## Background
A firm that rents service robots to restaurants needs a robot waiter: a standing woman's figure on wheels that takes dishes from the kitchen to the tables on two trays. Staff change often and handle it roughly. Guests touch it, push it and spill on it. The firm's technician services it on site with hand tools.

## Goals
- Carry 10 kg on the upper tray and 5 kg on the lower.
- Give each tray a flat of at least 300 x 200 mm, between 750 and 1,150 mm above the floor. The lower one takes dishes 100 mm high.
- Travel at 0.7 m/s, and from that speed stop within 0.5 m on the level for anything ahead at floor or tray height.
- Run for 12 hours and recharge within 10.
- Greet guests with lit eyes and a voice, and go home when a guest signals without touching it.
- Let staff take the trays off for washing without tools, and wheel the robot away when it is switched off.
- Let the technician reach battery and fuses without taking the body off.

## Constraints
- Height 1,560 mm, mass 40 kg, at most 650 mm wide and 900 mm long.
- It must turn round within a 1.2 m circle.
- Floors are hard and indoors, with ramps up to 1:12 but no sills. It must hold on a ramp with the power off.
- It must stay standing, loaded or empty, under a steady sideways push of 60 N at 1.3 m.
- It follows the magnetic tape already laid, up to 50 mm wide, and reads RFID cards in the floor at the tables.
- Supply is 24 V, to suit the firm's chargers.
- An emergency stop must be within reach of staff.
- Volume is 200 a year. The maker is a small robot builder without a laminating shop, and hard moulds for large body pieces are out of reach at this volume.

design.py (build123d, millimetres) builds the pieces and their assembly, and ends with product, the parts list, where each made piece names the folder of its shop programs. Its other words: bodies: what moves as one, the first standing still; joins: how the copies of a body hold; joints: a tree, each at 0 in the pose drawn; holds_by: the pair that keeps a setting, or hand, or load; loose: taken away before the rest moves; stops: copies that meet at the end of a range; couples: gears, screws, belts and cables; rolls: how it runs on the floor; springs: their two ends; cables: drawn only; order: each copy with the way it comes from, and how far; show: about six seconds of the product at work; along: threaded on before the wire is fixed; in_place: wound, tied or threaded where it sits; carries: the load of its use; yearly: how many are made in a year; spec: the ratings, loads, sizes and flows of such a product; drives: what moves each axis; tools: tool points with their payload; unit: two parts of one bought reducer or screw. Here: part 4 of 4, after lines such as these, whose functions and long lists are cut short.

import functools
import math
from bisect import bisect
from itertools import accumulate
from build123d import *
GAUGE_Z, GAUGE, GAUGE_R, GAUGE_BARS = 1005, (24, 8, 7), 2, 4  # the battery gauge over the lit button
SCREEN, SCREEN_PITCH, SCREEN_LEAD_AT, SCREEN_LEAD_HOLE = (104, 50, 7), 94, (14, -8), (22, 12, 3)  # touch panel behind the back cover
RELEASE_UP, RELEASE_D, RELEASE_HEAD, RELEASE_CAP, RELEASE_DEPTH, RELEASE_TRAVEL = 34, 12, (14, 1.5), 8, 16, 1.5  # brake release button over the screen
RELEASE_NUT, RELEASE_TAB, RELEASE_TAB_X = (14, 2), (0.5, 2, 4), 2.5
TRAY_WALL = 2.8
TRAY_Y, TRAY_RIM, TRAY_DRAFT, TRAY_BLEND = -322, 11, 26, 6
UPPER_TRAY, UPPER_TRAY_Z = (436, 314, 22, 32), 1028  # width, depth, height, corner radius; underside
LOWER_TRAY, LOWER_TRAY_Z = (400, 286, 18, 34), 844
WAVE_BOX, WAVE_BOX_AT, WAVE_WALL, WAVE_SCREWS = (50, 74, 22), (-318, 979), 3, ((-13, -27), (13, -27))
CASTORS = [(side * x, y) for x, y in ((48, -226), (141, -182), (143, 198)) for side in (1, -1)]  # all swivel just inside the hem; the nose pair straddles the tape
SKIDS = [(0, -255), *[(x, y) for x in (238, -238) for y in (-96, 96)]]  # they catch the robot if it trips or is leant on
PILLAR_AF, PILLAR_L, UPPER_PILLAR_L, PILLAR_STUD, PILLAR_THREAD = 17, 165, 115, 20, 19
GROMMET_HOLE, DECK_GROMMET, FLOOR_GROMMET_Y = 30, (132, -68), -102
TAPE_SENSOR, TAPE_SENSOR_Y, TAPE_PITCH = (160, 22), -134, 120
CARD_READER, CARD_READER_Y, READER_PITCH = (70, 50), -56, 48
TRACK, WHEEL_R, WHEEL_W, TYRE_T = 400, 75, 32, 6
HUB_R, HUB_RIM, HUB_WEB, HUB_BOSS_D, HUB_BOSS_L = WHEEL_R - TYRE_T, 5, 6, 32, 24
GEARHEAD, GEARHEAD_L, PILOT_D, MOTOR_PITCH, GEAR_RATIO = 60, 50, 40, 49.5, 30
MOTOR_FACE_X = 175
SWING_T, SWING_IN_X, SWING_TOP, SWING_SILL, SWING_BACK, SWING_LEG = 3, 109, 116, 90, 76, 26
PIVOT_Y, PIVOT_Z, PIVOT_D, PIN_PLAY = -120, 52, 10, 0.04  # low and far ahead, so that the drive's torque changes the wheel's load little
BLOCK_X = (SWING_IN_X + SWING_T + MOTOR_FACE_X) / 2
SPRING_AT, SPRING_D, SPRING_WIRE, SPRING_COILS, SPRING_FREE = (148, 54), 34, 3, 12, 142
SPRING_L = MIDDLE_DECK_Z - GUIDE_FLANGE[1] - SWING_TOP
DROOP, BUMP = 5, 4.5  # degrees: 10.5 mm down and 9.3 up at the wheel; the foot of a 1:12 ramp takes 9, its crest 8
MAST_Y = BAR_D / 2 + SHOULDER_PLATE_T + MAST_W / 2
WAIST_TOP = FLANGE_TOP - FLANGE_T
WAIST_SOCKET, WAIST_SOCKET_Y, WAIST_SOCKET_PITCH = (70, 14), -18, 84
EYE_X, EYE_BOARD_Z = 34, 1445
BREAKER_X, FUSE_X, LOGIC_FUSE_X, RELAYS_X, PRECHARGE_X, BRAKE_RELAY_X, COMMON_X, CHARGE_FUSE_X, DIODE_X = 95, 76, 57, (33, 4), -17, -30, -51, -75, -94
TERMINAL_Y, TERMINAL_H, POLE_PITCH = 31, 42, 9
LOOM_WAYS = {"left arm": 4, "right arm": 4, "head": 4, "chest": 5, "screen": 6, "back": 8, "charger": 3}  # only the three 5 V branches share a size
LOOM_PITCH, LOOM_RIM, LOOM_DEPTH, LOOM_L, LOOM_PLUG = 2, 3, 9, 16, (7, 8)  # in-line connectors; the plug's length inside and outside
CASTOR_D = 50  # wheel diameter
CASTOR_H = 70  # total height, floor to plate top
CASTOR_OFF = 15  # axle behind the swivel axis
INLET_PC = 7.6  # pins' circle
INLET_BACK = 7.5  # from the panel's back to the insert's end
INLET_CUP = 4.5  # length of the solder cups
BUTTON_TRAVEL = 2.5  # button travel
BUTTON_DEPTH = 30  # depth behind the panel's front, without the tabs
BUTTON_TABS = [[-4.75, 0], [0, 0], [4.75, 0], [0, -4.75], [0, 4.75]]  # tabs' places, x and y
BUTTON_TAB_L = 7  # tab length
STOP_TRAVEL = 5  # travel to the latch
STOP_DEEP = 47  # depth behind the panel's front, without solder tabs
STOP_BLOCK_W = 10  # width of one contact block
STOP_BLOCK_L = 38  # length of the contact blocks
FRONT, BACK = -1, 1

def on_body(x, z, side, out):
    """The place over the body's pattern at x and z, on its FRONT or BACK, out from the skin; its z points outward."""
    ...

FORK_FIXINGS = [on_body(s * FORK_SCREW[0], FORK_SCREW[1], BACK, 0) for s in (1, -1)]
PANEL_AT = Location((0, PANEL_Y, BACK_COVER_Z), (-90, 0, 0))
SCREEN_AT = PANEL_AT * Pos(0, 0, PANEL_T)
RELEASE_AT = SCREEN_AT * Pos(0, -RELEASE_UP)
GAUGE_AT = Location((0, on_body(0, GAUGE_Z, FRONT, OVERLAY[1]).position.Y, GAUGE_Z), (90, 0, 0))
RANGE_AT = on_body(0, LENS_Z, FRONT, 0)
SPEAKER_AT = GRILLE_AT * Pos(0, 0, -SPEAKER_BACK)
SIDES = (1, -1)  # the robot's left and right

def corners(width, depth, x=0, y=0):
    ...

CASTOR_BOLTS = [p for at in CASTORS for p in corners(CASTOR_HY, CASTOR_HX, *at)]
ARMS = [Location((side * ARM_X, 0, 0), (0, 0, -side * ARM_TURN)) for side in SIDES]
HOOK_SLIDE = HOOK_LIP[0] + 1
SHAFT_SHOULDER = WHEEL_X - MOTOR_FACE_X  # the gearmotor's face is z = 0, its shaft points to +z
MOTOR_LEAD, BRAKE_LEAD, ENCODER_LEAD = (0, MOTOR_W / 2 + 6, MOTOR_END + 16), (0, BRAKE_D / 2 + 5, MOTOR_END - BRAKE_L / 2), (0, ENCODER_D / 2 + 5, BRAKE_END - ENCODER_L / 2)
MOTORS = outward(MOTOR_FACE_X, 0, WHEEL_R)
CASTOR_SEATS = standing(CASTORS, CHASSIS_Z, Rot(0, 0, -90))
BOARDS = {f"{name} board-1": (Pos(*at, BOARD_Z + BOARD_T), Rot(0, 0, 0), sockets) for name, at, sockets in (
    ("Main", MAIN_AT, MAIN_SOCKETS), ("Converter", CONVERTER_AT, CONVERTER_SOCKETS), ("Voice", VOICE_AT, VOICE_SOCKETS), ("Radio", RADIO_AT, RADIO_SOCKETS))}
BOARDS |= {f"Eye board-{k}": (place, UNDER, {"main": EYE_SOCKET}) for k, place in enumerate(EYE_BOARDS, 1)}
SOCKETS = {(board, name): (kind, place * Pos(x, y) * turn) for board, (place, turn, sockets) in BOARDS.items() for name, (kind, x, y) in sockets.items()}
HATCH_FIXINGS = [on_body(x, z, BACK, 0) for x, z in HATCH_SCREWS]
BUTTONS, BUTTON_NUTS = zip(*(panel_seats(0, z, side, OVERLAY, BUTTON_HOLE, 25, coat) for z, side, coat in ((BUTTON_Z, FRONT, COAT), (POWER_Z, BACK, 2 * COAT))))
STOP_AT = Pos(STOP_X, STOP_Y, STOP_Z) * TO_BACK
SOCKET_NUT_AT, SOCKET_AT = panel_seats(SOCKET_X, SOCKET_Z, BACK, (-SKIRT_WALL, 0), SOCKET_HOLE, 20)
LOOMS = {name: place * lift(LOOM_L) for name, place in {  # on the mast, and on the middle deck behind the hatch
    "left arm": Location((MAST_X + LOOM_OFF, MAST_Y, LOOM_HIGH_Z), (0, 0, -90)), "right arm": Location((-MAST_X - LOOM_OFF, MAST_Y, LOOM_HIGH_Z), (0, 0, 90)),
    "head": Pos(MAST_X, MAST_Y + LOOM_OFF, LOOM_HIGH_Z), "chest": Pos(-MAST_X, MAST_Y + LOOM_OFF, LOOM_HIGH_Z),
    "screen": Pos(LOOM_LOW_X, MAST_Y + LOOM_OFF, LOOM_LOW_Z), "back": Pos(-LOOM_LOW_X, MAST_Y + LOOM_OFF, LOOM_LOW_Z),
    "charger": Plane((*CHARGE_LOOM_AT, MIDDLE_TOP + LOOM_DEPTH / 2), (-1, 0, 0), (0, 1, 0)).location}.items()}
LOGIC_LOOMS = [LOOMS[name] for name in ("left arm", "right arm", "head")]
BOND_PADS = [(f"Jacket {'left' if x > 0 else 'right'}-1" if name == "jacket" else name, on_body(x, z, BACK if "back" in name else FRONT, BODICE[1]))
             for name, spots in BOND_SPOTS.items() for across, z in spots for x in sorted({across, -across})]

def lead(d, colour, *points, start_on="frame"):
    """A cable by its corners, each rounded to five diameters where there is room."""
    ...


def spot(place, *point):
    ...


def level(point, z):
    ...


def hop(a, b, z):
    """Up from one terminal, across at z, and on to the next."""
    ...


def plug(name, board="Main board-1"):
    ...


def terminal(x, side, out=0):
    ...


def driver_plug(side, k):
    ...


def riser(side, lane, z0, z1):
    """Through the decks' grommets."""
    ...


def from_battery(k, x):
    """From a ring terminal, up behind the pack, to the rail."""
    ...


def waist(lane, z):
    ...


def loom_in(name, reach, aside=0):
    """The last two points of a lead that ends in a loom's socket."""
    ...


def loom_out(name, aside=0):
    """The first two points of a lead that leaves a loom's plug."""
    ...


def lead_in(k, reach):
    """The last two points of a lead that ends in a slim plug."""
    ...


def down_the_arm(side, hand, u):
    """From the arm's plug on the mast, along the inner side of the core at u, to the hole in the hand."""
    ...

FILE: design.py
def harness():
    # Rails: 24 V from the 20 Ah pack through the 16 A breaker, then a 15 A fuse to the drives and a 3 A fuse to the brakes and the converter board, which gives 12 V 2 A and 5 V 1 A.
    # Charging: 2.5 A from the socket through a diode, which keeps its pins dead, and a 3 A fuse. The charger's plug joins pin 3 to minus, and an optocoupler then holds both stop relays off.
    # Motors: 24 V, 3.3 A rated and 7 A peak each, from their servo drivers behind the first poles of two stop relays in series; encoders and Hall sensors return to the drivers.
    # The relays close once, at switching on: the first charges the drivers through 22 ohm (1.1 A), and the second bridges that 0.5 s later, at 1.5 V.
    # Brakes: spring-applied, lifted by 24 V 0.2 A each through the stop relays' second poles and the brake relay, which the board closes once both drivers hold torque.
    # The release button behind the back cover feeds them through that relay's resting contact while it is held, also when the robot is switched off or stopped.
    # Stop: each of the mushroom's two closed contacts feeds one relay's coil, the second also the drivers' enable. Either stops the drives and drops the brakes; the logic runs on.
    # The board reads both contacts and the relays' check contacts, and won't start again unless all have opened and dropped.
    # Main board: RS-485 to drivers, tape sensor, card reader and range sensor (12 V); screen, gauge and buttons (12 V); eyes (I2C), hand and tray sensors, voice and radio (5 V).
    # While it waits it sets the brakes and idles the drivers. It stops so for the range and tray sensors, a stalled wheel, loss of the tape and under 22 V; only a fault drops the stop relays.
    # The looms are sleeved and tied to pillars, mast and skirt; sleeves and ties are left out
    tape, reader = (4, TAPE_SENSOR_Y + TAPE_SENSOR[1] / 2, 33), (-4, CARD_READER_Y - CARD_READER[1] / 2, 33)
    speaker, (first, second) = plug("speaker", "Voice board-1"), RELAYS_X
    round_the_skirt = [on_body(x, 420, side, -14).position for x, side in ((60, FRONT), (160, FRONT), (232, FRONT), (232, BACK), (160, BACK))]
    leads = [
        lead(4, "red", *from_battery(0, BREAKER_X)),
        lead(4, "black", *from_battery(1, COMMON_X)),
        lead(2.5, "red", *hop(terminal(BREAKER_X - 5, BACK), terminal(CHARGE_FUSE_X, BACK), 328)),
        lead(2.5, "red", *hop(terminal(CHARGE_FUSE_X, FRONT), terminal(DIODE_X, FRONT), 304)),
        lead(2.5, "red", *hop(terminal(DIODE_X, BACK), loom_in("charger", 16, -3)[0], 310), loom_in("charger", 16, -3)[1]),
        lead(2.5, "black", *hop(terminal(COMMON_X + 9, BACK), loom_in("charger", 16)[0], 322), loom_in("charger", 16)[1]),
        lead(2, "yellow", *hop(plug("charger"), loom_in("charger", 16, 3)[0], 400), loom_in("charger", 16, 3)[1]),
        *[lead(d, colour, *loom_out("charger", aside), spot(SOCKET_AT * Rot(0, 0, angle), INLET_PC / 2, 0, -45), spot(SOCKET_AT * Rot(0, 0, angle), INLET_PC / 2, 0, -INLET_BACK - INLET_CUP))
          for d, colour, aside, angle in ((2.5, "red", -3, 150), (2.5, "black", 0, 270), (2, "yellow", 3, 30))],
        lead(3, "red", *hop(terminal(BREAKER_X + 2, FRONT), terminal(FUSE_X, FRONT), 306)),
        lead(3, "red", *hop(terminal(BREAKER_X + 6, FRONT), terminal(LOGIC_FUSE_X, FRONT), 312)),
        lead(3, "red", *hop(terminal(FUSE_X, BACK), terminal(first + POLE_PITCH, BACK), 306)),
        lead(3, "red", *hop(terminal(first + POLE_PITCH, FRONT), terminal(second + POLE_PITCH, FRONT), 304)),
        *[lead(2, "red", *hop(terminal(second + POLE_PITCH, side, 5), terminal(PRECHARGE_X, side, 5), 298)) for side in (FRONT, BACK)],
        lead(2, "red", *hop(terminal(LOGIC_FUSE_X - 4, BACK, 5), terminal(first, BACK, 5), 298)),
        lead(2, "red", *hop(terminal(first, FRONT, -5), terminal(second, FRONT, -5), 298)),
        lead(2, "red", *hop(terminal(second, BACK), terminal(BRAKE_RELAY_X + 3, BACK), 298)),
        lead(2.5, "red", *hop(terminal(LOGIC_FUSE_X, BACK, -4), riser(-1, 0, 0, 0)[0], 344)[:3], *hop(riser(-1, 0, 0, 0)[0], plug("battery", "Converter board-1"), 425)[1:]),
        lead(2.5, "black", *hop(terminal(COMMON_X - 9, BACK), (COMMON_X - 9, 70, 0), 340)[:3], riser(-1, 1, 340, 0)[0],
             *hop(riser(-1, 1, 0, 0)[0], plug("battery", "Converter board-1"), 420)[1:]),
        lead(4, "grey", *hop(plug("logic", "Converter board-1"), plug("supply"), 400)),
        lead(3, "grey", *hop(plug("voice"), plug("main", "Voice board-1"), 400)),
        lead(3, "grey", *hop(plug("radio"), plug("main", "Radio board-1"), 424)),
        lead(4, "blue", plug("relay"), level(plug("relay"), 410), *riser(-1, 2, 410, 335), level(terminal(first - POLE_PITCH, FRONT, 5), 335), terminal(first - POLE_PITCH, FRONT, 5)),
        lead(3, "blue", *hop(terminal(first - POLE_PITCH, BACK, 2.5), terminal(second - POLE_PITCH, BACK, 2.5), 308)),  # coils and check contacts
        lead(2, "blue", *hop(terminal(second - POLE_PITCH, FRONT, -5), terminal(BRAKE_RELAY_X, FRONT, -5), 298)),
        # The range sensor's lead comes down with the skirt, and is plugged in through the hatch.
        lead(4, "grey", spot(RANGE_AT, 0, 0, -24), spot(RANGE_AT, 0, 0, -48), (0, -225, 380), *round_the_skirt, level(plug("range"), 432), plug("range")),
        lead(4, "grey", plug("tape"), level(plug("tape"), 410), *riser(1, 2, 410, 190), (70, -62, 190), (4, FLOOR_GROMMET_Y, 190), (4, FLOOR_GROMMET_Y, 33), tape),
        lead(4, "grey", plug("reader"), level(plug("reader"), 415), *riser(1, 3, 415, 184), (70, -70, 184), (-4, FLOOR_GROMMET_Y, 184), (-4, FLOOR_GROMMET_Y, 33), reader),
        # The loudspeaker's lead hangs in a loop, long enough to be plugged in while the chest is held before the skirt.
        lead(3, "grey", speaker, level(speaker, 420), (70, -45, 540), (50, -45, 840), (20, -45, 840), (20, -45, 740), (-10, -45, 740), *lead_in(4, 18))]
    branches = (([plug("right arm")], "right arm", 0), ([plug("stop")], "back", -5), ([plug("switch", "Converter board-1")], "back", 3), ([plug("button")], "chest", 0),
                ([plug("eyes")], "head", 0), ([terminal(LOGIC_FUSE_X + 4, BACK, 7), terminal(BRAKE_RELAY_X - 3, BACK, 7)], "screen", -3),
                ([plug("screen")], "screen", 4), ([plug("left arm")], "left arm", 0))
    for lane, (starts, loom, aside) in enumerate(branches):
        x = waist(lane, 0)[0]  # side by side between the mast's tubes
        below, socket = loom_in(loom, 12, aside)
        corner = (socket[0], WAIST_SOCKET_Y, below[2]) if "arm" in loom else (x, *below[1:])
        for k, start in enumerate(starts):
            y = WAIST_SOCKET_Y + 3 * k
            leads.append(lead(3, "grey", start, level(start, 445), (x / 2, 90, 490 + 3 * k), (x / 2, y, 560), (x, y, 860), (x, y, WAIST_TOP - 12)))
        leads.append(lead(3, "grey", waist(lane, WAIST_TOP + 22), waist(lane, below[2]), corner, below, socket))
    screen, (_, behind, over) = [spot(SCREEN_AT, *SCREEN_LEAD_AT, z) for z in (-17, 0)], loom_out("chest")[1]
    low = loom_out("screen")[1][2]
    leads.append(lead(3, "grey", *loom_out("screen", 5), level(screen[0], low - 6), *screen))
    for colour, lane in (("red", -3.1), ("black", -4.8), ("yellow", -6.5)):  # the gauge's 12 V, ground and pulses
        gauge = [spot(GAUGE_AT, lane - 4, 0, z) for z in (-36, -GAUGE[2])]
        leads.append(lead(1.5, colour, *loom_out("chest", lane), (lane - 12, behind, over), (lane - 12, gauge[0][1], over), *gauge))
    for colour, side in (("red", 1), ("black", -1)):  # pairs to the stop's contact blocks, to the release button, and to the lit buttons' contacts and lamps
        tab, screw_y = side * BUTTON_TABS[2][0], side * (STOP_BLOCK_L / 2 - 5)
        for block in SIDES:
            x = block * STOP_BLOCK_W / 2
            leads.append(lead(2, colour, *loom_out("back", 1.1 * side + 2.2 * block - 4.4), (x - 80, 56, 1062 + side), spot(STOP_AT, x, screw_y, -70 + 2 * side), spot(STOP_AT, x, screw_y, 1 - STOP_DEEP)))
        release = [spot(RELEASE_AT, side * RELEASE_TAB_X, 0, -RELEASE_DEPTH - RELEASE_TAB[2] - z) for z in (18, 0)]
        leads.append(lead(2, colour, loom_out("screen", 1.1 * side - 4)[0], level(loom_out("screen", 1.1 * side - 4)[0], low + 6), (release[0][0], behind, low + 6), level(release[0], low + 6), *release))
        for x, y, lane in ((tab, 0, 1.1 * side), (0, tab, 1.1 * side + 4.4)):
            belly, power = ([spot(button, way * x, y, z) for z in (-54, -BUTTON_DEPTH - BUTTON_TAB_L)] for button, way in zip(BUTTONS, SIDES))
            leads += [lead(2, colour, *loom_out("back", lane + 2.2), (lane, 62, 1062), (lane, MAST_Y, 1160), *power),
                      lead(2, colour, *loom_out("chest", lane), (lane - 12, behind, over), (lane - 12, belly[0][1], over), *belly)]
    for k, (side, hand) in enumerate(HANDS):
        supply, wave = driver_plug(side, 3), lead_in(2 + k, 86)
        eye, bypass, (_, behind, over) = plug("main", f"Eye board-{k + 1}"), side * (EYE_X - 1), loom_out("head")[1]
        leads += [
            lead(3, "red", *hop(terminal(second + POLE_PITCH + 2 * side, BACK, -4), (supply[0], supply[1] + 4, supply[2]), 331)),
            lead(3, "black", *hop(terminal(COMMON_X + 3 * side, FRONT), (supply[0], supply[1] - 4, supply[2]), 316)),
            lead(4, "grey", plug(f"{hand} drive"), level(plug(f"{hand} drive"), 406), *riser(side, 4, 406, 326), level(driver_plug(side, 0), 326), driver_plug(side, 0)),
            lead(3, "grey", *loom_out("head", 2 * side), (11 + 2 * side, behind, over), (11 + 2 * side, -30, over), (bypass, -30, 1180), (bypass, -30, 1262), (bypass, 0, 1305), (bypass, 0, eye[2]), eye),
            lead(3, "black", *down_the_arm(side, hand, -16.2), *wave),  # under the hand to the strut
            lead(3, "black", *down_the_arm(side, hand, -12.6), *lead_in(k, 18))]
        for d, lane, at, z in ((6, 0, MOTOR_LEAD, 314), (5, 1, ENCODER_LEAD, 305)):
            start, end = spot(MOTORS[k], *at), driver_plug(side, 2 - lane)
            leads.append(lead(d, "black", start, level(start, 165), *riser(side, lane, 165, z), level(end, z), end, start_on=f"{hand} swing arm"))
        for colour, aside, x, z in (("red", 1.1, BRAKE_RELAY_X + 1.5 * side, 324), ("black", -1.1, COMMON_X + 9 * side, 329)):
            start, up, end = spot(MOTORS[k] * Pos(aside, 0), *BRAKE_LEAD), (side * DECK_GROMMET[0] + aside, DECK_GROMMET[1]), terminal(x, FRONT)
            leads.append(lead(2, colour, start, level(start, 176), level(up, 176), level(up, z), level(end, z), end, start_on=f"{hand} swing arm"))
    return leads


# ======== Product

HANDS = ((1, "left"), (-1, "right"))
CASTOR_NUMBERS = range(1, len(CASTORS) + 1)
UP, DOWN, AHEAD, BEHIND = [0, 0, 1], [0, 0, -1], [0, -1, 0], [0, 1, 0]
PURPLE, WHITE, BLACK = "#4b2a8c paint", "white paint", "black paint"
S235, AL5052, AL6061, FREE_CUTTING, POM = "mild steel S235", "aluminium 5052-H32", "aluminium 6061-T6", "free-cutting steel 11SMnPb30", "acetal (POM)"
GEARMOTOR = "brushless servo motor 24 V 60 W 3000 rpm with 30:1 planetary gearbox, spring-applied brake 0.1 N m, Hall sensors and encoder"
CASTOR = "short-trail swivel castor, top plate 54 x 54, wheel 50 x 20 rubber, trail 15, 40 kg"
BUTTON = "panel push button 19 mm, latching, flush, 5 A, lit 12 V"
STOP = "emergency stop button 22 mm, 40 mm head, twist release, 2 NC"
RELEASE = "panel push button 12 mm, momentary, 1 NO, 2 A"
CHARGING = "GX aviation connector, 16 mm panel socket, 3 pins, 125 V, 7 A"
RAIL_UNITS = ("Charge diode-1", "Branch fuse-2", "Terminal block-1", "Brake relay-1", "Precharge resistor-1", "Stop relay-2", "Stop relay-1", "Branch fuse-1", "Fuse holder-1", "Breaker-1")
WAIST_CONNECTOR = "keyed panel connector, 30 ways, 5 A, with its plug"
LOOM_COPIES = {name: [f"Loom {half}-{k}" if k <= len(LOGIC_LOOMS) else f"{name.capitalize()} loom {half}-1" for half in ("socket", "plug")] for k, name in enumerate(LOOMS, 1)}
CONNECTOR_KINDS = sorted({kind for kind, _ in SOCKETS.values()})
CONNECTORS = {f"Connector {kind}-{k}": board for kind in CONNECTOR_KINDS
              for k, board in enumerate([board for (board, _), (its_kind, _) in SOCKETS.items() if its_kind == kind], 1)}
DOT_MATRIX = "LED dot matrix module 8 x 8, 38 x 38, blue, 20 mA"


def named(name, first, last=None):
    """Copies 1 to first, or first to last."""
    return [f"{name}-{k}" for k in (range(first, last + 1) if last else range(1, first + 1))]


def made(material, finish, *names, **more):
    return {name: {"folder": name.lower().replace(" ", "_"), "material": material, "finish": finish, **more} for name in names}


def bought(what, material, finish, grams, *threads):
    return {"bought": what, "material": material, "finish": finish, "grams": grams} | ({"threads": list(threads)} if threads else {})


def standard(size, *names):
    return {name: {"bought": size} for name in names}


def thread(d, pitch, z0, z1, x=0, y=0, male=False):
    return {"male": male, "d": d, "pitch": pitch, "from": [x, y, z0], "to": [x, y, z1]}


def put(what, way, travel=60):
    return {"put": [what] if isinstance(what, str) else what, "from": way, "travel": travel}


def axis_of(place, sign=1):
    return list(Plane(place).z_dir * sign)


def group(name, first, *steps):
    return {"group": name, "steps": [{"put": [first]}, *steps]}


def hinge(name, on, moves, at, axis, **more):
    return {"name": name, "type": "hinge", "on": on, "moves": moves, "at": list(at), "axis": axis, **more}


def drive_steps(k, side, hand):
    out, inward = [side, 0, 0], [-side, 0, 0]
    return [
        group(f"{hand} pivot", f"Pivot block-{k}", put(f"Pivot bush-{2 * k - 1}", [1, 0, 0]), put(f"Pivot bush-{2 * k}", [-1, 0, 0]), put(named("Dowel", 2 * k - 1, 2 * k), UP)),
        put(f"@{hand} pivot", DOWN, 90), put(named("Chassis screw", 2 * k - 1, 2 * k), UP, 190),
        group(f"{hand} wheel", f"Wheel hub-{k}", put(f"Tyre-{k}", out)),
        group(f"{hand} drive", f"Swing arm {hand}-1",
              put([f"{part}-{k}" for part in ("Gearhead", "Gearhead output", "Motor stator", "Motor rotor", "Motor brake", "Encoder")], inward, 120),
              put(named("Motor screw", 4 * k - 3, 4 * k), out),
              put(f"Key-{k}", [0, side, 0], 160), put(f"@{hand} wheel", out), put(f"Wheel washer-{k}", out), put(f"Wheel screw-{k}", out)),
        put(f"@{hand} drive", UP, 260), put(f"Pivot pin-{k}", out, 160), put(f"Pivot clip-{k}", DOWN, 70)]


def arm_steps(k, side, hand):
    across = list(Plane(ARMS[k - 1]).x_dir)
    back = [-v for v in across]
    return [
        group(f"{hand} arm", f"Arm core {hand}-1", put(named("Tray post", 2 * k - 1, 2 * k), UP, 280),
              put([f"Upper arm rib-{2 * k - 1}", f"Forearm rib-{2 * k - 1}"], across, 220), put([f"Upper arm rib-{2 * k}", f"Forearm rib-{2 * k}"], back, 220),
              put(f"Arm shell A-{k}", across, 220), put(f"Arm shell B-{k}", back, 220),
              {"put": [f"Sleeve {hand}-1"], "path": [[0, 0, 56], [-side * 220, 0, 0]]}, put(f"Sleeve rib-{k}", [-side, 0, 0], 120)),
        put(f"@{hand} arm", [side, 0, 0], 260)]


def plugged(*looms):
    """Loom plugs come in from behind and are pushed down into their sockets."""
    return {"put": [LOOM_COPIES[name][1] for name in looms], "path": [[0, 0, LOOM_PLUG[0] + 1], [0, 320, 0]]}


def bond_pads(half):
    return [f"Bond pad-{k}" for k, (name, _) in enumerate(BOND_PADS, 1) if ("back" in name) == (half == "back")]


product = {
    "name": "Two-tray restaurant waiter robot",
    "yearly": 200,
    "pieces": {
        **made("ABS", PURPLE, "Skirt front", "Skirt back", "Hatch", "Bodice front", "Bodice back", "Belt front", "Belt back", "Sleeve left", "Sleeve right"),
        **made("ABS", WHITE, "Jacket left", "Jacket right", "Jacket back", "Belly shield", "Head front", "Head back", "Arm shell A", "Arm shell B"),
        **made("ABS", "white plastic", "Upper tray", "Lower tray", "Seam strip", "Waist flange", "Skirt lug", "Screw pad", "Upper arm rib", "Forearm rib", "Head floor", "Hand sensor box"),
        **made("ABS", "white plastic", "Chest flange", "Back flange", "Neck fork", "Sleeve rib", "Ear cleat", "Tray hook"),
        **made("acrylic", "#101016 smoked acrylic", "Hand sensor window"),
        **made("acrylic", "#383840 tinted clear acrylic", "Visor"),
        **made("PA12", PURPLE, "Back cover"),
        **made("PA12", WHITE, "Ear"),
        **made("PA12", "yellow paint", "Stop cup"),
        **made("PA12", "black plastic", "Speaker grille", "Panel frame"),
        **made("ABS", "black plastic", "Eye mask", "Panel fascia"),
        **made(S235, BLACK, "Swing arm left", "Swing arm right", "Battery strap", "Mast foot", "Mast tube", "Waist plate", "Shoulder plate", "Shoulder bar", "Neck post"),
        **made(S235, WHITE, "Arm core left", "Arm core right", "Tray post", "Strut left", "Strut right", "Lower carrier"),
        **made(S235, "zinc steel", "Wheel washer"),
        **made(FREE_CUTTING, "zinc steel", "Spring post", "Pivot pin"),
        **{name: made(AL6061, "aluminium", name, threads=[thread(8, 1.25, 0, PILLAR_THREAD), thread(8, 1.25, length + 2.5, length + PILLAR_STUD, male=True)])[name]
           for name, length in (("Pillar", PILLAR_L), ("Upper pillar", UPPER_PILLAR_L))},
        **made(AL5052, "aluminium", "Chassis", "Middle deck", "Top deck", "Battery cradle", "Eye bracket"),
        **made(AL5052, WHITE, "Tray carrier"),
        **made(AL6061, "aluminium", "Wheel hub", "Pivot block", "Neck spigot"),
        **made(POM, "white plastic", "Spring guide", "Sensor spacer", "Skid"),
        **made("TPU", "#c8651e plastic", "Tyre"),
        **made("rubber", "black rubber", "Buffer ring", "Grip strip"),
        **made("spring steel", "zinc steel", "Spring"),
        **made("FR4", "green", "Main board", "Converter board", "Voice board", "Radio board"),
        **made("FR4", "black", "Eye board"),
        "Gearhead": bought(GEARMOTOR, "aluminium", "aluminium", 560, *(thread(5, 0.8, 0, -12, *p) for p in corners(MOTOR_PITCH, MOTOR_PITCH))),
        "Gearhead output": bought(GEARMOTOR, "steel", "steel", 300, thread(5, 0.8, SHAFT_SHOULDER + HUB_BOSS_L - 0.5, SHAFT_SHOULDER + HUB_BOSS_L - 12.5)),
        "Motor stator": bought(GEARMOTOR, "steel", BLACK, 620),
        "Motor rotor": bought(GEARMOTOR, "steel", "steel", 210),
        "Motor brake": bought(GEARMOTOR, "steel", BLACK, 110),
        "Encoder": bought(GEARMOTOR, "PA6", "black plastic", 50),
        "Castor plate": bought(CASTOR, "zinc steel", "zinc steel", 75),
        "Castor fork": bought(CASTOR, "zinc steel", "zinc steel", 88),
        "Castor wheel": bought(CASTOR, "rubber", "grey", 33),
        "Pivot bush": bought("flanged plain bush 10 x 12 x 10, flange 18, plastic", POM, "dark grey plastic", 0.7),
        "Key": bought("parallel key DIN6885 A 4 x 4 x 16, steel C45", "steel C45", "steel", 2),
        "Battery": bought("sealed lead-acid (AGM) battery pack 24 V 20 Ah, two linked 12 V blocks 181 x 77 x 167", "ABS", "black plastic", 11800),
        "Servo driver": bought("brushless servo driver 24 V, 5 A, 10 A peak, RS-485", "aluminium", "dark grey paint", 280),
        "Rail": bought("top-hat rail EN 60715 35 x 7.5 x 232", "zinc steel", "zinc steel", 80),
        "Breaker": bought("circuit breaker and main switch 16 A DC, rail clip", "PA6", "light grey plastic", 110),
        "Fuse holder": bought("fuse holder with 15 A fuse 10 x 38, rail clip", "PA6", "light grey plastic", 60),
        "Branch fuse": bought("fuse holder with 3 A fuse 10 x 38, rail clip", "PA6", "light grey plastic", 60),
        "Charge diode": bought("diode module, Schottky 10 A 60 V, rail clip", "PA6", "light grey plastic", 35),
        "Bond pad": bought("double-sided acrylic foam tape, disc 12 x 1.1", "foam", "grey rubber", 0.1),
        "Battery pad": bought("self-adhesive foam strip 150 x 28 x 3", "foam", "black rubber", 2),
        "Stop relay": bought("power relay, 2 poles, 30 A, with a force-guided check contact, coil 12 V 1.2 W, on a socket with rail clip", "PA6", "black plastic", 95),
        "Precharge resistor": bought("PTC inrush resistor module 22 ohm, rail clip", "PA6", "light grey plastic", 25),
        "Brake relay": bought("interface relay, 1 changeover contact 6 A with varistor, coil 12 V 0.2 W, rail clip", "PA6", "light grey plastic", 35),
        "Terminal block": bought("distribution terminal block 32 A, 8 ways, rail clip", "PA6", "blue plastic", 60),
        "Tape sensor": bought("magnetic tape sensor, 16 points, 12 V 0.6 W, RS-485", "ABS", "black plastic", 110),
        "Card reader": bought("RFID floor card reader module 12 V 1 W, RS-485", "ABS", "dark grey plastic", 80),
        "Range sensor": bought("laser range sensor, 8 x 8 zones over 60 degrees, 0.1 to 3 m, 12 V 0.7 W, RS-485", "ABS", "black plastic", 30),  # as wide as the skirt from 0.5 m ahead
        "Tray sensor": bought("infrared time-of-flight obstacle sensor, 45 degrees, 0.05 to 1.2 m, 5 V 0.1 W, pulse output", "ABS", "black plastic", 7),
        "Hand sensor": bought("infrared hand sensor module 5 V 0.3 W", "ABS", "black plastic", 22, *(thread(3, 0.5, 0, 7, *p) for p in WAVE_SCREWS)),
        "Touch screen": bought("3.2 inch serial touch screen 12 V 1.2 W", "ABS", "black plastic", 55),
        "Battery gauge": bought("four-bar LED battery gauge 24 x 8, 12 V 0.1 W, pulse input", "PC", "#3a78ff plastic", 2),
        "Release body": bought(RELEASE, "brass", "nickel", 7, thread(RELEASE_D, 0.75, -RELEASE_DEPTH, 0, male=True)),
        "Release cap": bought(RELEASE, "brass", "nickel", 1),
        "Release nut": bought(RELEASE, "brass", "nickel", 1, thread(RELEASE_D, 0.75, 0, RELEASE_NUT[1])),
        "Loudspeaker": bought("full-range loudspeaker 50 x 50 x 32, 8 ohm, 5 W", "zinc steel", BLACK, 105),
        "Button body": bought(BUTTON, "stainless steel 304", "stainless steel", 21.6, thread(19, 1, -16, 0, male=True)),
        "Button cap": bought(BUTTON, "stainless steel 304", "#39e08a plastic", 3.6),
        "Button nut": bought(BUTTON, "brass", "nickel", 4.2, thread(19, 1, -2, -5)),
        "Stop body": bought(STOP, "PA6", "yellow plastic", 14, thread(22, 1.5, -13, -0.5, male=True)),
        "Stop head": bought(STOP, "PA6", "red plastic", 9),
        "Stop contacts": bought(STOP, "PA6", "grey plastic", 17),
        "Stop nut": bought(STOP, "PA6", "grey plastic", 4, thread(22, 1.5, -8, -2)),
        "Charging socket": bought(CHARGING, "zinc", "nickel", 9.6, thread(16, 1, 0, 11.5, male=True)),
        "Socket insert": bought(CHARGING, "phenolic", "black plastic", 1.2),
        "Socket pins": bought(CHARGING, "brass", "brass", 1.4),
        "Socket nut": bought(CHARGING, "brass", "nickel", 1.4, thread(16, 1, 2, 4)),
        "Socket cap": bought("rubber dust cap for a GX16 socket", "rubber", "black rubber", 1.5),
        **{copy.rpartition("-")[0]: bought(f"keyed in-line connector, {LOOM_WAYS[name]} ways, 3 A, with its latching plug and self-adhesive mount", "PA6", "black plastic", 2)
           for name, halves in LOOM_COPIES.items() for copy in halves},
        "Lead plug": bought("keyed snap-in miniature plug, 3 ways, 1 A, 6 x 20", "PA6", "black plastic", 1),
        "Eye matrix": bought(DOT_MATRIX, "PC", "black plastic", 11),
        "Eye dots": bought(DOT_MATRIX, "PC", "#8a80ff plastic", 0.1),  # the module's lit lenses
        "Chest sleeve": bought("round spacer for M5, 8 x 5.3 x 30, steel", "steel", "zinc steel", 6.6),
        "Saddle washer": bought("saddle washer for M6 on 25 mm tube, 16 across, steel", "steel", "zinc steel", 3),
        "Waist screw": bought("flanged button head screw ISO 7380-2 M6 x 12", "steel", "blackened steel", 4.5, thread(6, 1, 0, -12, male=True)),
        "Waist socket": bought(WAIST_CONNECTOR, "PA6", "white plastic", 22),
        "Waist plug": bought(WAIST_CONNECTOR, "PA6", "white plastic", 20),
        **{f"Connector {kind}": bought(f"JST {kind[:2]} connector, upright, {kind[2:]} ways, {amps} A, with its keyed plug", "PA6", "white plastic", round(grams * int(kind[2:]), 1))
           for kind in CONNECTOR_KINDS for amps, grams in [{"VH": (10, 0.7), "XH": (3, 0.18), "PH": (2, 0.1)}[kind[:2]]]},  # socket and plug as one
        "Strut grommet": bought("rubber grommet for an 11 mm hole, 11 x 8, 2 mm panel", "rubber", "black rubber", 0.4),
        "Deck grommet": bought("rubber grommet for a 30 mm hole, 30 x 24, 3 mm panel", "rubber", "black rubber", 4),
        "Chassis grommet": bought("rubber grommet for a 30 mm hole, 30 x 24, 6 mm panel", "rubber", "black rubber", 4),
        "Standoff": bought("male-female hexagon standoff M3 x 8 + 6, 5.5 across flats, brass", "brass", "brass", 1.8, thread(3, 0.5, -0.75, -6, male=True), thread(3, 0.5, 8, 2)),
        "Scarf": bought("printed neck scarf 50 x 50 cm, folded and knotted", "fabric", "#5aa9ad fabric", 30),
        # Every metal thread without a nylon-insert nut is set with medium threadlocker
        **standard("ISO4762 M8x20", "Pillar screw", "Skid screw"), **standard("ISO4762 M6x16", "Chassis screw"), **standard("ISO4762 M4x55", "Floor sensor screw"),
        **standard("ISO4762 M6x50", "Shoulder bolt"), **standard("ISO4762 M6x40", "Core bolt"), **standard("ISO7380 M6x16", "Castor bolt"),
        **standard("ISO7380 M5x40", "Chest screw"), **standard("ISO7380 M5x20", "Back screw"), **standard("ISO7380 M5x16", "Lug screw"),
        **standard("ISO7380 M4x10", "Strap screw"), **standard("CLINCH M6", "Castor nut"), **standard("CLINCH M4", "Deck nut"), **standard("ISO4032 M3", "Standoff nut"),
        **standard("ISO7380 M5x12", "Motor screw", "Wheel screw", "Post screw", "Neck screw"),
        **standard("ISO7380 M4x12", "Deck screw", "Head screw"), **standard("ISO7380 M3x6", "Board screw", "Socket screw"),
        **standard("ISO7380 M4x8", "Rail screw"), **standard("ISO7380 M3x16", "Tray sensor screw"), **standard("ISO7380 M3x10", "Sensor screw"), **standard("ISO10642 M4x12", "Carrier screw"),
        **standard("TAPPING 2.9x13", "Cover screw", "Collar screw", "Ear screw"), **standard("TAPPING 2.9x16", "Screen screw"),
        **standard("TAPPING 2.9x9.5", "Range screw"), **standard("TAPPING 2.9x6.5", "Speaker screw"), **standard("ISO7040 M8", "Mast nut"),
        **standard("ISO7040 M6", "Shoulder nut", "Core nut"), **standard("ISO10511 M4", "Strut nut"),
        **standard("ISO2338 4x12", "Dowel"), **standard("INSERT M5x8", "Lug insert", "Flange insert"), **standard("DIN6799 8", "Pivot clip"), **standard("MAGNET 6x3", "Cover magnet"),
    },
    "bodies": {
        "frame": ["Chassis-1"],
        **{name: members for k, (_, hand) in enumerate(HANDS, 1) for name, members in {
            f"{hand} swing arm": [f"Swing arm {hand}-1", f"Gearhead-{k}", f"Motor stator-{k}", f"Motor brake-{k}", f"Encoder-{k}", f"Pivot pin-{k}", f"Pivot clip-{k}", *named("Motor screw", 4 * k - 3, 4 * k)],
            f"{hand} wheel": [f"{part}-{k}" for part in ("Gearhead output", "Key", "Wheel hub", "Tyre", "Wheel washer", "Wheel screw")],
            f"{hand} rotor": [f"Motor rotor-{k}"]}.items()},
        **{f"castor {part} {k}": [f"Castor {part}-{k}"] for k in CASTOR_NUMBERS for part in ("fork", "wheel")},
        "stop head": ["Stop head-1"], "belly button": ["Button cap-1"], "power button": ["Button cap-2"], "release button": ["Release cap-1"],
        "back cover": ["Back cover-1", *named("Cover magnet", 2)],
    },
    "joins": [
        *[[f"Pivot bush-{k}", f"Pivot block-{(k + 1) // 2}", "press"] for k in range(1, 5)],
        *[[f"Buffer ring-{k}", f"Spring post-{2 - k % 2}", "press"] for k in range(1, 5)],
        *[[f"Tyre-{k}", f"Wheel hub-{k}", "overmould"] for k in (1, 2)],
        *[[unit, "Rail-1", "clamp"] for unit in RAIL_UNITS],  # by their own spring clips
        *[[connector, board, "solder"] for connector, board in CONNECTORS.items()],
        *[[tube, plate, "weld"] for tube in named("Mast tube", 2) for plate in ("Mast foot-1", "Waist plate-1")],  # MIG fillets
        ["Shoulder plate-1", "Shoulder bar-1", "weld"], ["Neck post-1", "Shoulder bar-1", "weld"],
        *[[f"Tray post-{2 * k - n}", f"Arm core {hand}-1", "weld"] for k, (_, hand) in enumerate(HANDS, 1) for n in (0, 1)],  # TIG
        *[["Lower carrier-1", f"Strut {hand}-1", "weld"] for _, hand in HANDS],  # TIG
        *[[f"Lug insert-{k}", f"Skirt lug-{k}", "press"] for k in range(1, 5)],  # knurled, and melted in with a hot tip
        *[[insert, "Chest flange-1", "press"] for insert in named("Flange insert", 4)],
        *[[f"Dowel-{k}", f"Pivot block-{(k + 1) // 2}", "press"] for k in range(1, 5)],
        *[[clinched, "Chassis-1", "press"] for clinched in named("Castor nut", len(CASTOR_BOLTS))], *[[clinched, "Middle deck-1", "press"] for clinched in named("Deck nut", 10)],
        *[[f"Eye matrix-{k}", f"Eye board-{k}", "solder"] for k in (1, 2)],
        *[[f"Eye dots-{k}", f"Eye matrix-{k}", "glue"] for k in (1, 2)],  # potted, as sold
        # The tape holds each overlay while the bead round its edge cures; the bead is left out
        *[[pad, f"Bodice {half}-1", "glue"] for half in ("front", "back") for pad in bond_pads(half)],
        *[[f"Bond pad-{k}", name, "glue"] for k, (name, _) in enumerate(BOND_PADS, 1)],
        *[[LOOM_COPIES[name][0], "Middle deck-1" if name == "charger" else f"Mast tube-{2 - k % 2}", "glue"] for k, name in enumerate(LOOMS, 1)],
        *[[copy, shell, "glue"] for shell, bonded in {
            "Skirt front-1": ["Skirt back-1", "Waist flange-1", *named("Seam strip", 2), *named("Skirt lug", 2), *named("Screw pad", 7, 8)],
            "Skirt back-1": ["Waist flange-1", *named("Seam strip", 2), *named("Skirt lug", 3, 4), *named("Screw pad", 6)],
            "Bodice front-1": ["Chest flange-1", "Neck fork-1"], "Upper tray-1": named("Tray hook", 4), "Lower tray-1": named("Tray hook", 5, 6),
            "Bodice back-1": ["Back flange-1", "Panel frame-1", "Stop cup-1"], "Jacket back-1": ["Stop cup-1"],
            "Sleeve rib-1": ["Sleeve left-1", "Arm core left-1"], "Sleeve rib-2": ["Sleeve right-1", "Arm core right-1"],
            "Tray carrier-1": named("Grip strip", 2), "Lower carrier-1": named("Grip strip", 3, 4), "Battery strap-1": ["Battery pad-1"],
            "Back cover-1": named("Cover magnet", 2), "Panel frame-1": named("Cover magnet", 3, 4),
            "Belly shield-1": ["Speaker grille-1", "Battery gauge-1"], "Panel fascia-1": ["Touch screen-1"], "Visor-1": ["Eye mask-1"],
            "Head front-1": ["Visor-1", "Head floor-1", *named("Ear cleat", 2)],
            "Arm shell A-1": ["Arm shell B-1"], "Arm shell A-2": ["Arm shell B-2"],
            "Hand sensor box-1": ["Hand sensor window-1"], "Hand sensor box-2": ["Hand sensor window-2"]}.items() for copy in bonded],
        *[[f"{rib}-{2 * k - n}", other, "glue"] for k, (_, hand) in enumerate(HANDS, 1) for n, half in enumerate("BA")
          for rib in ("Upper arm rib", "Forearm rib") for other in (f"Arm core {hand}-1", f"Arm shell {half}-{k}")],
        *[[tray, f"Grip strip-{2 * k - n}", "rests"] for k, tray in enumerate(("Upper tray-1", "Lower tray-1"), 1) for n in (0, 1)],
        # Each plug is held by its own latch
        ["Waist plug-1", "Waist socket-1", "press"], *[[its_plug, socket, "press"] for socket, its_plug in LOOM_COPIES.values()],
        *[[f"Lead plug-{k}", unit, "press"] for k, unit in enumerate([*named("Tray sensor", 2), *named("Hand sensor", 2), "Loudspeaker-1"], 1)],
        ["Socket cap-1", "Charging socket-1", "press"],
        ["Socket insert-1", "Charging socket-1", "crimp"],  # as sold
    ],
    "joints": [
        *[joint for side, hand in HANDS for joint in (
            hinge(f"{hand} suspension", "frame", f"{hand} swing arm", (side * BLOCK_X, PIVOT_Y, PIVOT_Z), [1, 0, 0], range=[-DROOP, BUMP], holds_by="load"),
            hinge(f"{hand} wheel", f"{hand} swing arm", f"{hand} wheel", (side * MOTOR_FACE_X, 0, WHEEL_R), [1, 0, 0]),
            hinge(f"{hand} rotor", f"{hand} swing arm", f"{hand} rotor", (side * (MOTOR_FACE_X - GEARHEAD_L), 0, WHEEL_R), [1, 0, 0]))],
        *[joint for k, seat in enumerate(CASTOR_SEATS, 1) for joint in (
            hinge(f"castor swivel {k}", "frame", f"castor fork {k}", seat.position, UP),
            hinge(f"castor wheel {k}", f"castor fork {k}", f"castor wheel {k}", spot(seat, -CASTOR_OFF, 0, CASTOR_D / 2 - CASTOR_H), [1, 0, 0]))],
        *[{"name": name, "type": "slide", "on": "frame", "moves": name, "at": list(place.position), "axis": axis_of(place, -1), "range": [0, travel], "holds_by": latch}
          for name, place, travel, latch in (("stop head", STOP_AT, STOP_TRAVEL, ["Stop head-1", "Stop body-1"]), ("belly button", BUTTONS[0], BUTTON_TRAVEL, ["Button cap-1", "Button body-1"]),
                                             ("power button", BUTTONS[1], BUTTON_TRAVEL, ["Button cap-2", "Button body-2"]),
                                             ("release button", RELEASE_AT, RELEASE_TRAVEL, ["Release cap-1", "Release body-1"]))],
        {"name": "back cover", "type": "slide", "on": "frame", "moves": "back cover", "at": list(PANEL_AT.position), "axis": BEHIND, "range": [0, 80],
         "loose": True, "holds_by": ["Cover magnet-1", "Cover magnet-3"]},  # staff lift it off to use the touch panel
    ],
    "stops": [{"joint": f"{hand} suspension", "at": angle, "between": [f"Swing arm {hand}-1", f"Buffer ring-{k + n}"]}
              for k, (_, hand) in enumerate(HANDS, 1) for angle, n in ((-DROOP, 0), (BUMP, 2))],
    "couples": [{"follows": f"{hand} rotor", "drive": f"{hand} wheel", "ratio": GEAR_RATIO, "between": [f"Motor rotor-{k}", f"Gearhead output-{k}"], "unit": True}
                for k, (_, hand) in enumerate(HANDS, 1)],
    # 0.19 N m x 30 x 0.8 at the wheel; 100 rpm gives 0.79 m/s. The drivers ramp at 0.6 m/s2, and at 1 for an obstacle. It runs ahead round its tape, and backs only by remote control.
    # A step of 30 N in the thrust, read from the motors' current, counts as a collision and stops it well before the tyres slip.
    "drives": [{"joint": f"{hand} wheel", "by": [f"Motor stator-{k}", f"Motor rotor-{k}"], "rated": 4.5, "peak": 9, "speed": 600, "brake": True}
               for k, (_, hand) in enumerate(HANDS, 1)],
    # Each spring presses its wheel down with 46 N x 174 / 120 = 67 N, which with the unit's weight gives 93 N on the floor, and 4.9 N more for each mm.
    # Thrust changes that by 52 / 120 of itself: at a friction of 0.6 a wheel passes 76 N ahead and 44 N back, and its brake holds 40.
    "springs": [{"copy": f"Spring-{k}", "from": [f"{hand} swing arm", [side * SPRING_AT[0], SPRING_AT[1], SWING_TOP]],
                 "to": ["frame", [side * SPRING_AT[0], SPRING_AT[1], SWING_TOP + SPRING_L]]} for k, (side, hand) in enumerate(HANDS, 1)],
    "rolls": {"along": AHEAD, "wheels": [["left wheel", "Tyre-1"], ["right wheel", "Tyre-2"], *[[f"castor wheel {k}", f"Castor wheel-{k}"] for k in CASTOR_NUMBERS]]},
    # With 15 kg the centre of mass is at y = -59, z = 548. All castors stay down to 112 N of braking (1.85 m/s2); a stop down a 1:12 ramp asks 85 N, and 106 at most by the brakes.
    # It stands on its castors at 14 degrees sideways and 15 ahead. Pushed at the shoulder it leans on its skids from 47 N, and goes over them at 100.
    "tools": [{"on": "Upper tray-1", "at": [0, TRAY_Y, UPPER_TRAY_Z + TRAY_WALL], "payload_kg": 10}, {"on": "Lower tray-1", "at": [0, TRAY_Y, LOWER_TRAY_Z + TRAY_WALL], "payload_kg": 5}],
    "carries": [{"on": ["Upper tray-1"], "newtons": 98}, {"on": ["Lower tray-1"], "newtons": 49}],
    "cables": harness(),
    "order": [
        {"put": ["Chassis-1"]}, put(["Chassis grommet-1", *named("Castor nut", len(CASTOR_BOLTS))], UP),
        *[put([f"Castor {part}-{k}" for part in ("plate", "fork", "wheel")], DOWN, 80) for k in CASTOR_NUMBERS],
        *[{"put": [f"Castor bolt-{4 * k + n - side}" for k in range(len(CASTORS)) for n in (2, 3)], "path": [[0, 0, -18], [side * 20, 0, 0], [0, 0, -70]]} for side in SIDES],

        put(named("Skid", len(SKIDS)), DOWN, 80), put(named("Skid screw", len(SKIDS)), UP),
        put(named("Spring post", 2), UP), put(named("Chassis screw", 5, 6), DOWN, 90), put(named("Buffer ring", 2), UP, 160),
        *[step for k, (side, hand) in enumerate(HANDS, 1) for step in drive_steps(k, side, hand)],
        put(named("Buffer ring", 3, 4), UP, 130), put(named("Spring", 2), UP, 140), put(named("Spring guide", 2), UP, 130),
        put(named("Pillar", 4), UP, 150), put(named("Pillar screw", 4), DOWN, 90),
        put(named("Sensor spacer", 4), DOWN, 80), put(["Tape sensor-1", "Card reader-1"], DOWN), put(named("Floor sensor screw", 4), DOWN, 80),
        put("Battery cradle-1", UP, 170), put("Battery-1", UP, 170), group("strap", "Battery strap-1", put("Battery pad-1", DOWN, 170)),
        put("@strap", UP, 170), put(named("Strap screw", 2), UP, 180),
        group("middle deck", "Middle deck-1", put(named("Deck nut", 10), DOWN), put(named("Deck grommet", 2), UP), put(["Rail-1", "Charger loom socket-1", *named("Servo driver", 2)], UP),
              put(named("Deck screw", 8) + named("Rail screw", 2), UP), *[put(unit, [1, 0, 0], 300) for unit in RAIL_UNITS]),  # each also clips on and off from above
        put("@middle deck", UP), put(named("Post screw", 2), UP, 100), put(named("Upper pillar", 4), UP, 100),
        *[group(board, board, put([connector for connector, on in CONNECTORS.items() if on == board], BEHIND if "Eye" in board else UP),
                *[put([board.replace("board", "matrix"), board.replace("board", "dots")], AHEAD)] * ("Eye" in board))
          for board in BOARDS],
        group("top deck", "Top deck-1", put(named("Deck grommet", 3, 4), UP), put(named("Standoff", 16), UP), put(named("Standoff nut", 16), DOWN),
              *[put(f"@{board} board-1", UP) for board in ("Main", "Converter", "Voice", "Radio")], put(named("Board screw", 16), UP)),
        put("@top deck", UP),
        group("mast", "Mast foot-1", put(named("Mast tube", 2), UP), put("Waist plate-1", UP, 290)),
        put("@mast", UP), put(named("Mast nut", 4), UP),
        put("Waist socket-1", UP, 290), put(named("Socket screw", 2), UP, 290),
        group("skirt front", "Skirt front-1", put(named("Skirt lug", 2) + named("Screw pad", 7, 8), BEHIND, 300), put(named("Lug insert", 2), DOWN),
              put("Range sensor-1", axis_of(RANGE_AT, -1), 300), put(named("Range screw", 2), axis_of(RANGE_AT, -1), 300), put(["Waist flange-1", *named("Seam strip", 2)], BEHIND, 120)),
        group("skirt back", "Skirt back-1", put(named("Skirt lug", 3, 4) + named("Screw pad", 6), AHEAD, 320), put(named("Lug insert", 3, 4), DOWN),
              put(["Charging socket-1", "Socket insert-1", "Socket pins-1"], axis_of(SOCKET_AT, -1), 330), put("Socket nut-1", axis_of(SOCKET_AT)), put("Socket cap-1", axis_of(SOCKET_AT))),
        group("skirt", "@skirt front", put("@skirt back", BEHIND, 120)),
        put("@skirt", UP, 1220), put(named("Lug screw", 4), DOWN, 90), put(named("Waist screw", 4), UP, 290), put("Charger loom plug-1", BEHIND, 160),
        group("shoulders", "Shoulder bar-1", put("Shoulder plate-1", BEHIND), put("Neck post-1", UP)),
        put("@shoulders", AHEAD, 320), put(named("Shoulder bolt", 4), AHEAD, 350), put(named("Shoulder nut", 4), BEHIND, 300),
        *[step for k, (side, hand) in enumerate(HANDS, 1) for step in arm_steps(k, side, hand)],
        put(named("Saddle washer", 4), AHEAD, 450), put(named("Core bolt", 4), AHEAD, 450), put(named("Saddle washer", 5, 8), BEHIND, 320), put(named("Core nut", 4), BEHIND, 320),
        group("shield", "Belly shield-1", put(["Speaker grille-1", "Battery gauge-1"], AHEAD, 100), put("Loudspeaker-1", axis_of(SPEAKER_AT, -1)),
              put(["Lead plug-5", *named("Speaker screw", 4)], axis_of(SPEAKER_AT, -1)), put(["Button body-1", "Button cap-1"], axis_of(BUTTONS[0]), 90), put("Button nut-1", axis_of(BUTTONS[0], -1))),
        group("chest", "Bodice front-1", put(bond_pads("front"), AHEAD, 100), put(["Jacket left-1", "Jacket right-1", "Belt front-1"], AHEAD, 170), put("@shield", AHEAD, 120),
              put(["Chest flange-1", "Neck fork-1"], BEHIND, 160), put(named("Flange insert", 4), BEHIND)),
        put("@chest", AHEAD, 480), put(named("Chest sleeve", 2), BEHIND, 320), put(named("Chest screw", 2), BEHIND, 320),
        {"put": ["Waist plug-1"], "path": [[0, 0, 170], [87, 0, 0], [0, 350, 0]]}, put([LOOM_COPIES[name][0] for name in LOOMS if name != "charger"], BEHIND, 320),  # the trunk of the upper loom
        group("eyes", "Eye bracket-1", put(named("Standoff", 17, 20), AHEAD), put(named("Standoff nut", 17, 20), BEHIND, 110),
              put("@Eye board-1", AHEAD), put("@Eye board-2", AHEAD), put(named("Board screw", 17, 20), AHEAD)),
        group("face", "Head front-1", put("Visor-1", BEHIND, 120), put("Eye mask-1", BEHIND, 120), put(named("Ear cleat", 2), BEHIND, 120)),
        group("head", "Neck spigot-1", put("Head floor-1", UP), put("@eyes", UP), put(named("Head screw", 3), UP, 150),
              put("@face", AHEAD, 120), put("Head back-1", BEHIND, 80), *[step for k, (side, _) in enumerate(HANDS, 1) for step in (
                  put(f"Ear-{k}", [side, 0, 0]), put(named("Ear screw", 2 * k - 1, 2 * k), [side, 0, 0]))]),
        put("@head", UP, 70), put("Neck screw-1", BEHIND, 330), plugged("left arm", "right arm", "head", "chest"),
        group("back", "Bodice back-1", put(["Back flange-1", "Panel frame-1"], AHEAD, 110), put(bond_pads("back"), BEHIND, 100), put(["Jacket back-1", "Belt back-1"], BEHIND, 160),
              put(["Stop cup-1", *named("Cover magnet", 3, 4)], BEHIND, 100),
              put(["Button body-2", "Button cap-2"], axis_of(BUTTONS[1])), put("Button nut-2", axis_of(BUTTONS[1], -1)),
              put(["Stop body-1", "Stop head-1"], axis_of(STOP_AT)), put("Stop nut-1", axis_of(STOP_AT, -1)), put("Stop contacts-1", axis_of(STOP_AT, -1))),
        put("@back", BEHIND, 330), *[put(f"Collar screw-{k}", axis_of(place)) for k, place in enumerate(FORK_FIXINGS, 1)],
        put(named("Back screw", 2), BEHIND, 280), plugged("screen", "back"),  # straight through the oval opening
        group("panel", "Panel fascia-1", put("Touch screen-1", BEHIND), put(["Release body-1", "Release cap-1"], BEHIND), put("Release nut-1", AHEAD)),
        put("@panel", BEHIND, 260), put(named("Screen screw", 2), BEHIND, 260),
        group("hanger", "Lower carrier-1", put(["Strut left-1", "Strut right-1"], UP), *[step for k, (side, _) in enumerate(HANDS, 1) for step in (
            put(f"Strut grommet-{k}", [-side, 0, 0], 150), put(f"Hand sensor box-{k}", [side, 0, 0]), put(f"Hand sensor-{k}", [side, 0, 0]),
            put(named("Sensor screw", 2 * k - 1, 2 * k), [-side, 0, 0], 150), put(f"Hand sensor window-{k}", [side, 0, 0]))]),
        group("tray frame", "Tray carrier-1", put(named("Tray sensor", 2), DOWN), put(named("Tray sensor screw", 4), DOWN),
              put("@hanger", DOWN), put(named("Grip strip", 4), AHEAD, 240), put(named("Carrier screw", 5, 10), UP), put(named("Strut nut", 6), DOWN)),
        put("@tray frame", AHEAD, 230), put(named("Carrier screw", 4), UP),
        *[{"put": [f"Lead plug-{k}", f"Lead plug-{k + 2}"], "path": [[-side * 16, 0, 0], [0, 0, -20], [0, -200, 0]]} for k, (side, _) in enumerate(HANDS, 1)],
        group("back cover", "Back cover-1", put(named("Cover magnet", 2), AHEAD)), put("@back cover", BEHIND, 250), put("Hatch-1", BEHIND, 130),
        *[put(f"Cover screw-{k}", axis_of(place)) for k, place in enumerate(HATCH_FIXINGS, 1)],
        group("lower tray", "Lower tray-1", put(named("Tray hook", 5, 6), DOWN)), {"put": ["@lower tray"], "path": [[0, HOOK_SLIDE, 0], [0, 0, 30], [0, -330, 0]]},
        group("upper tray", "Upper tray-1", put(named("Tray hook", 4), DOWN)), {"put": ["@upper tray"], "path": [[0, HOOK_SLIDE, 0], [0, 0, 60]]},
        {"put": ["Scarf-1"], "in_place": "tied"},
    ],
    "show": [
        {"move": {"belly button": BUTTON_TRAVEL}, "seconds": 0.3}, {"light": True, "seconds": 0.4}, {"move": {"roll": 900}, "seconds": 2},
        *[{"move": {f"{hand} suspension": angle for _, hand in HANDS}, "seconds": 0.25} for angle in (BUMP, 0)],
        {"move": {f"castor swivel {k}": 180 for k in CASTOR_NUMBERS}, "seconds": 0.6}, {"move": {"roll": 0}, "seconds": 2}, {"move": {"belly button": 0}, "seconds": 0.3}],
    "spec": {"size": [None, None, 1560], "grams": 40000, "volts": 24, "run_hours": 12},
}
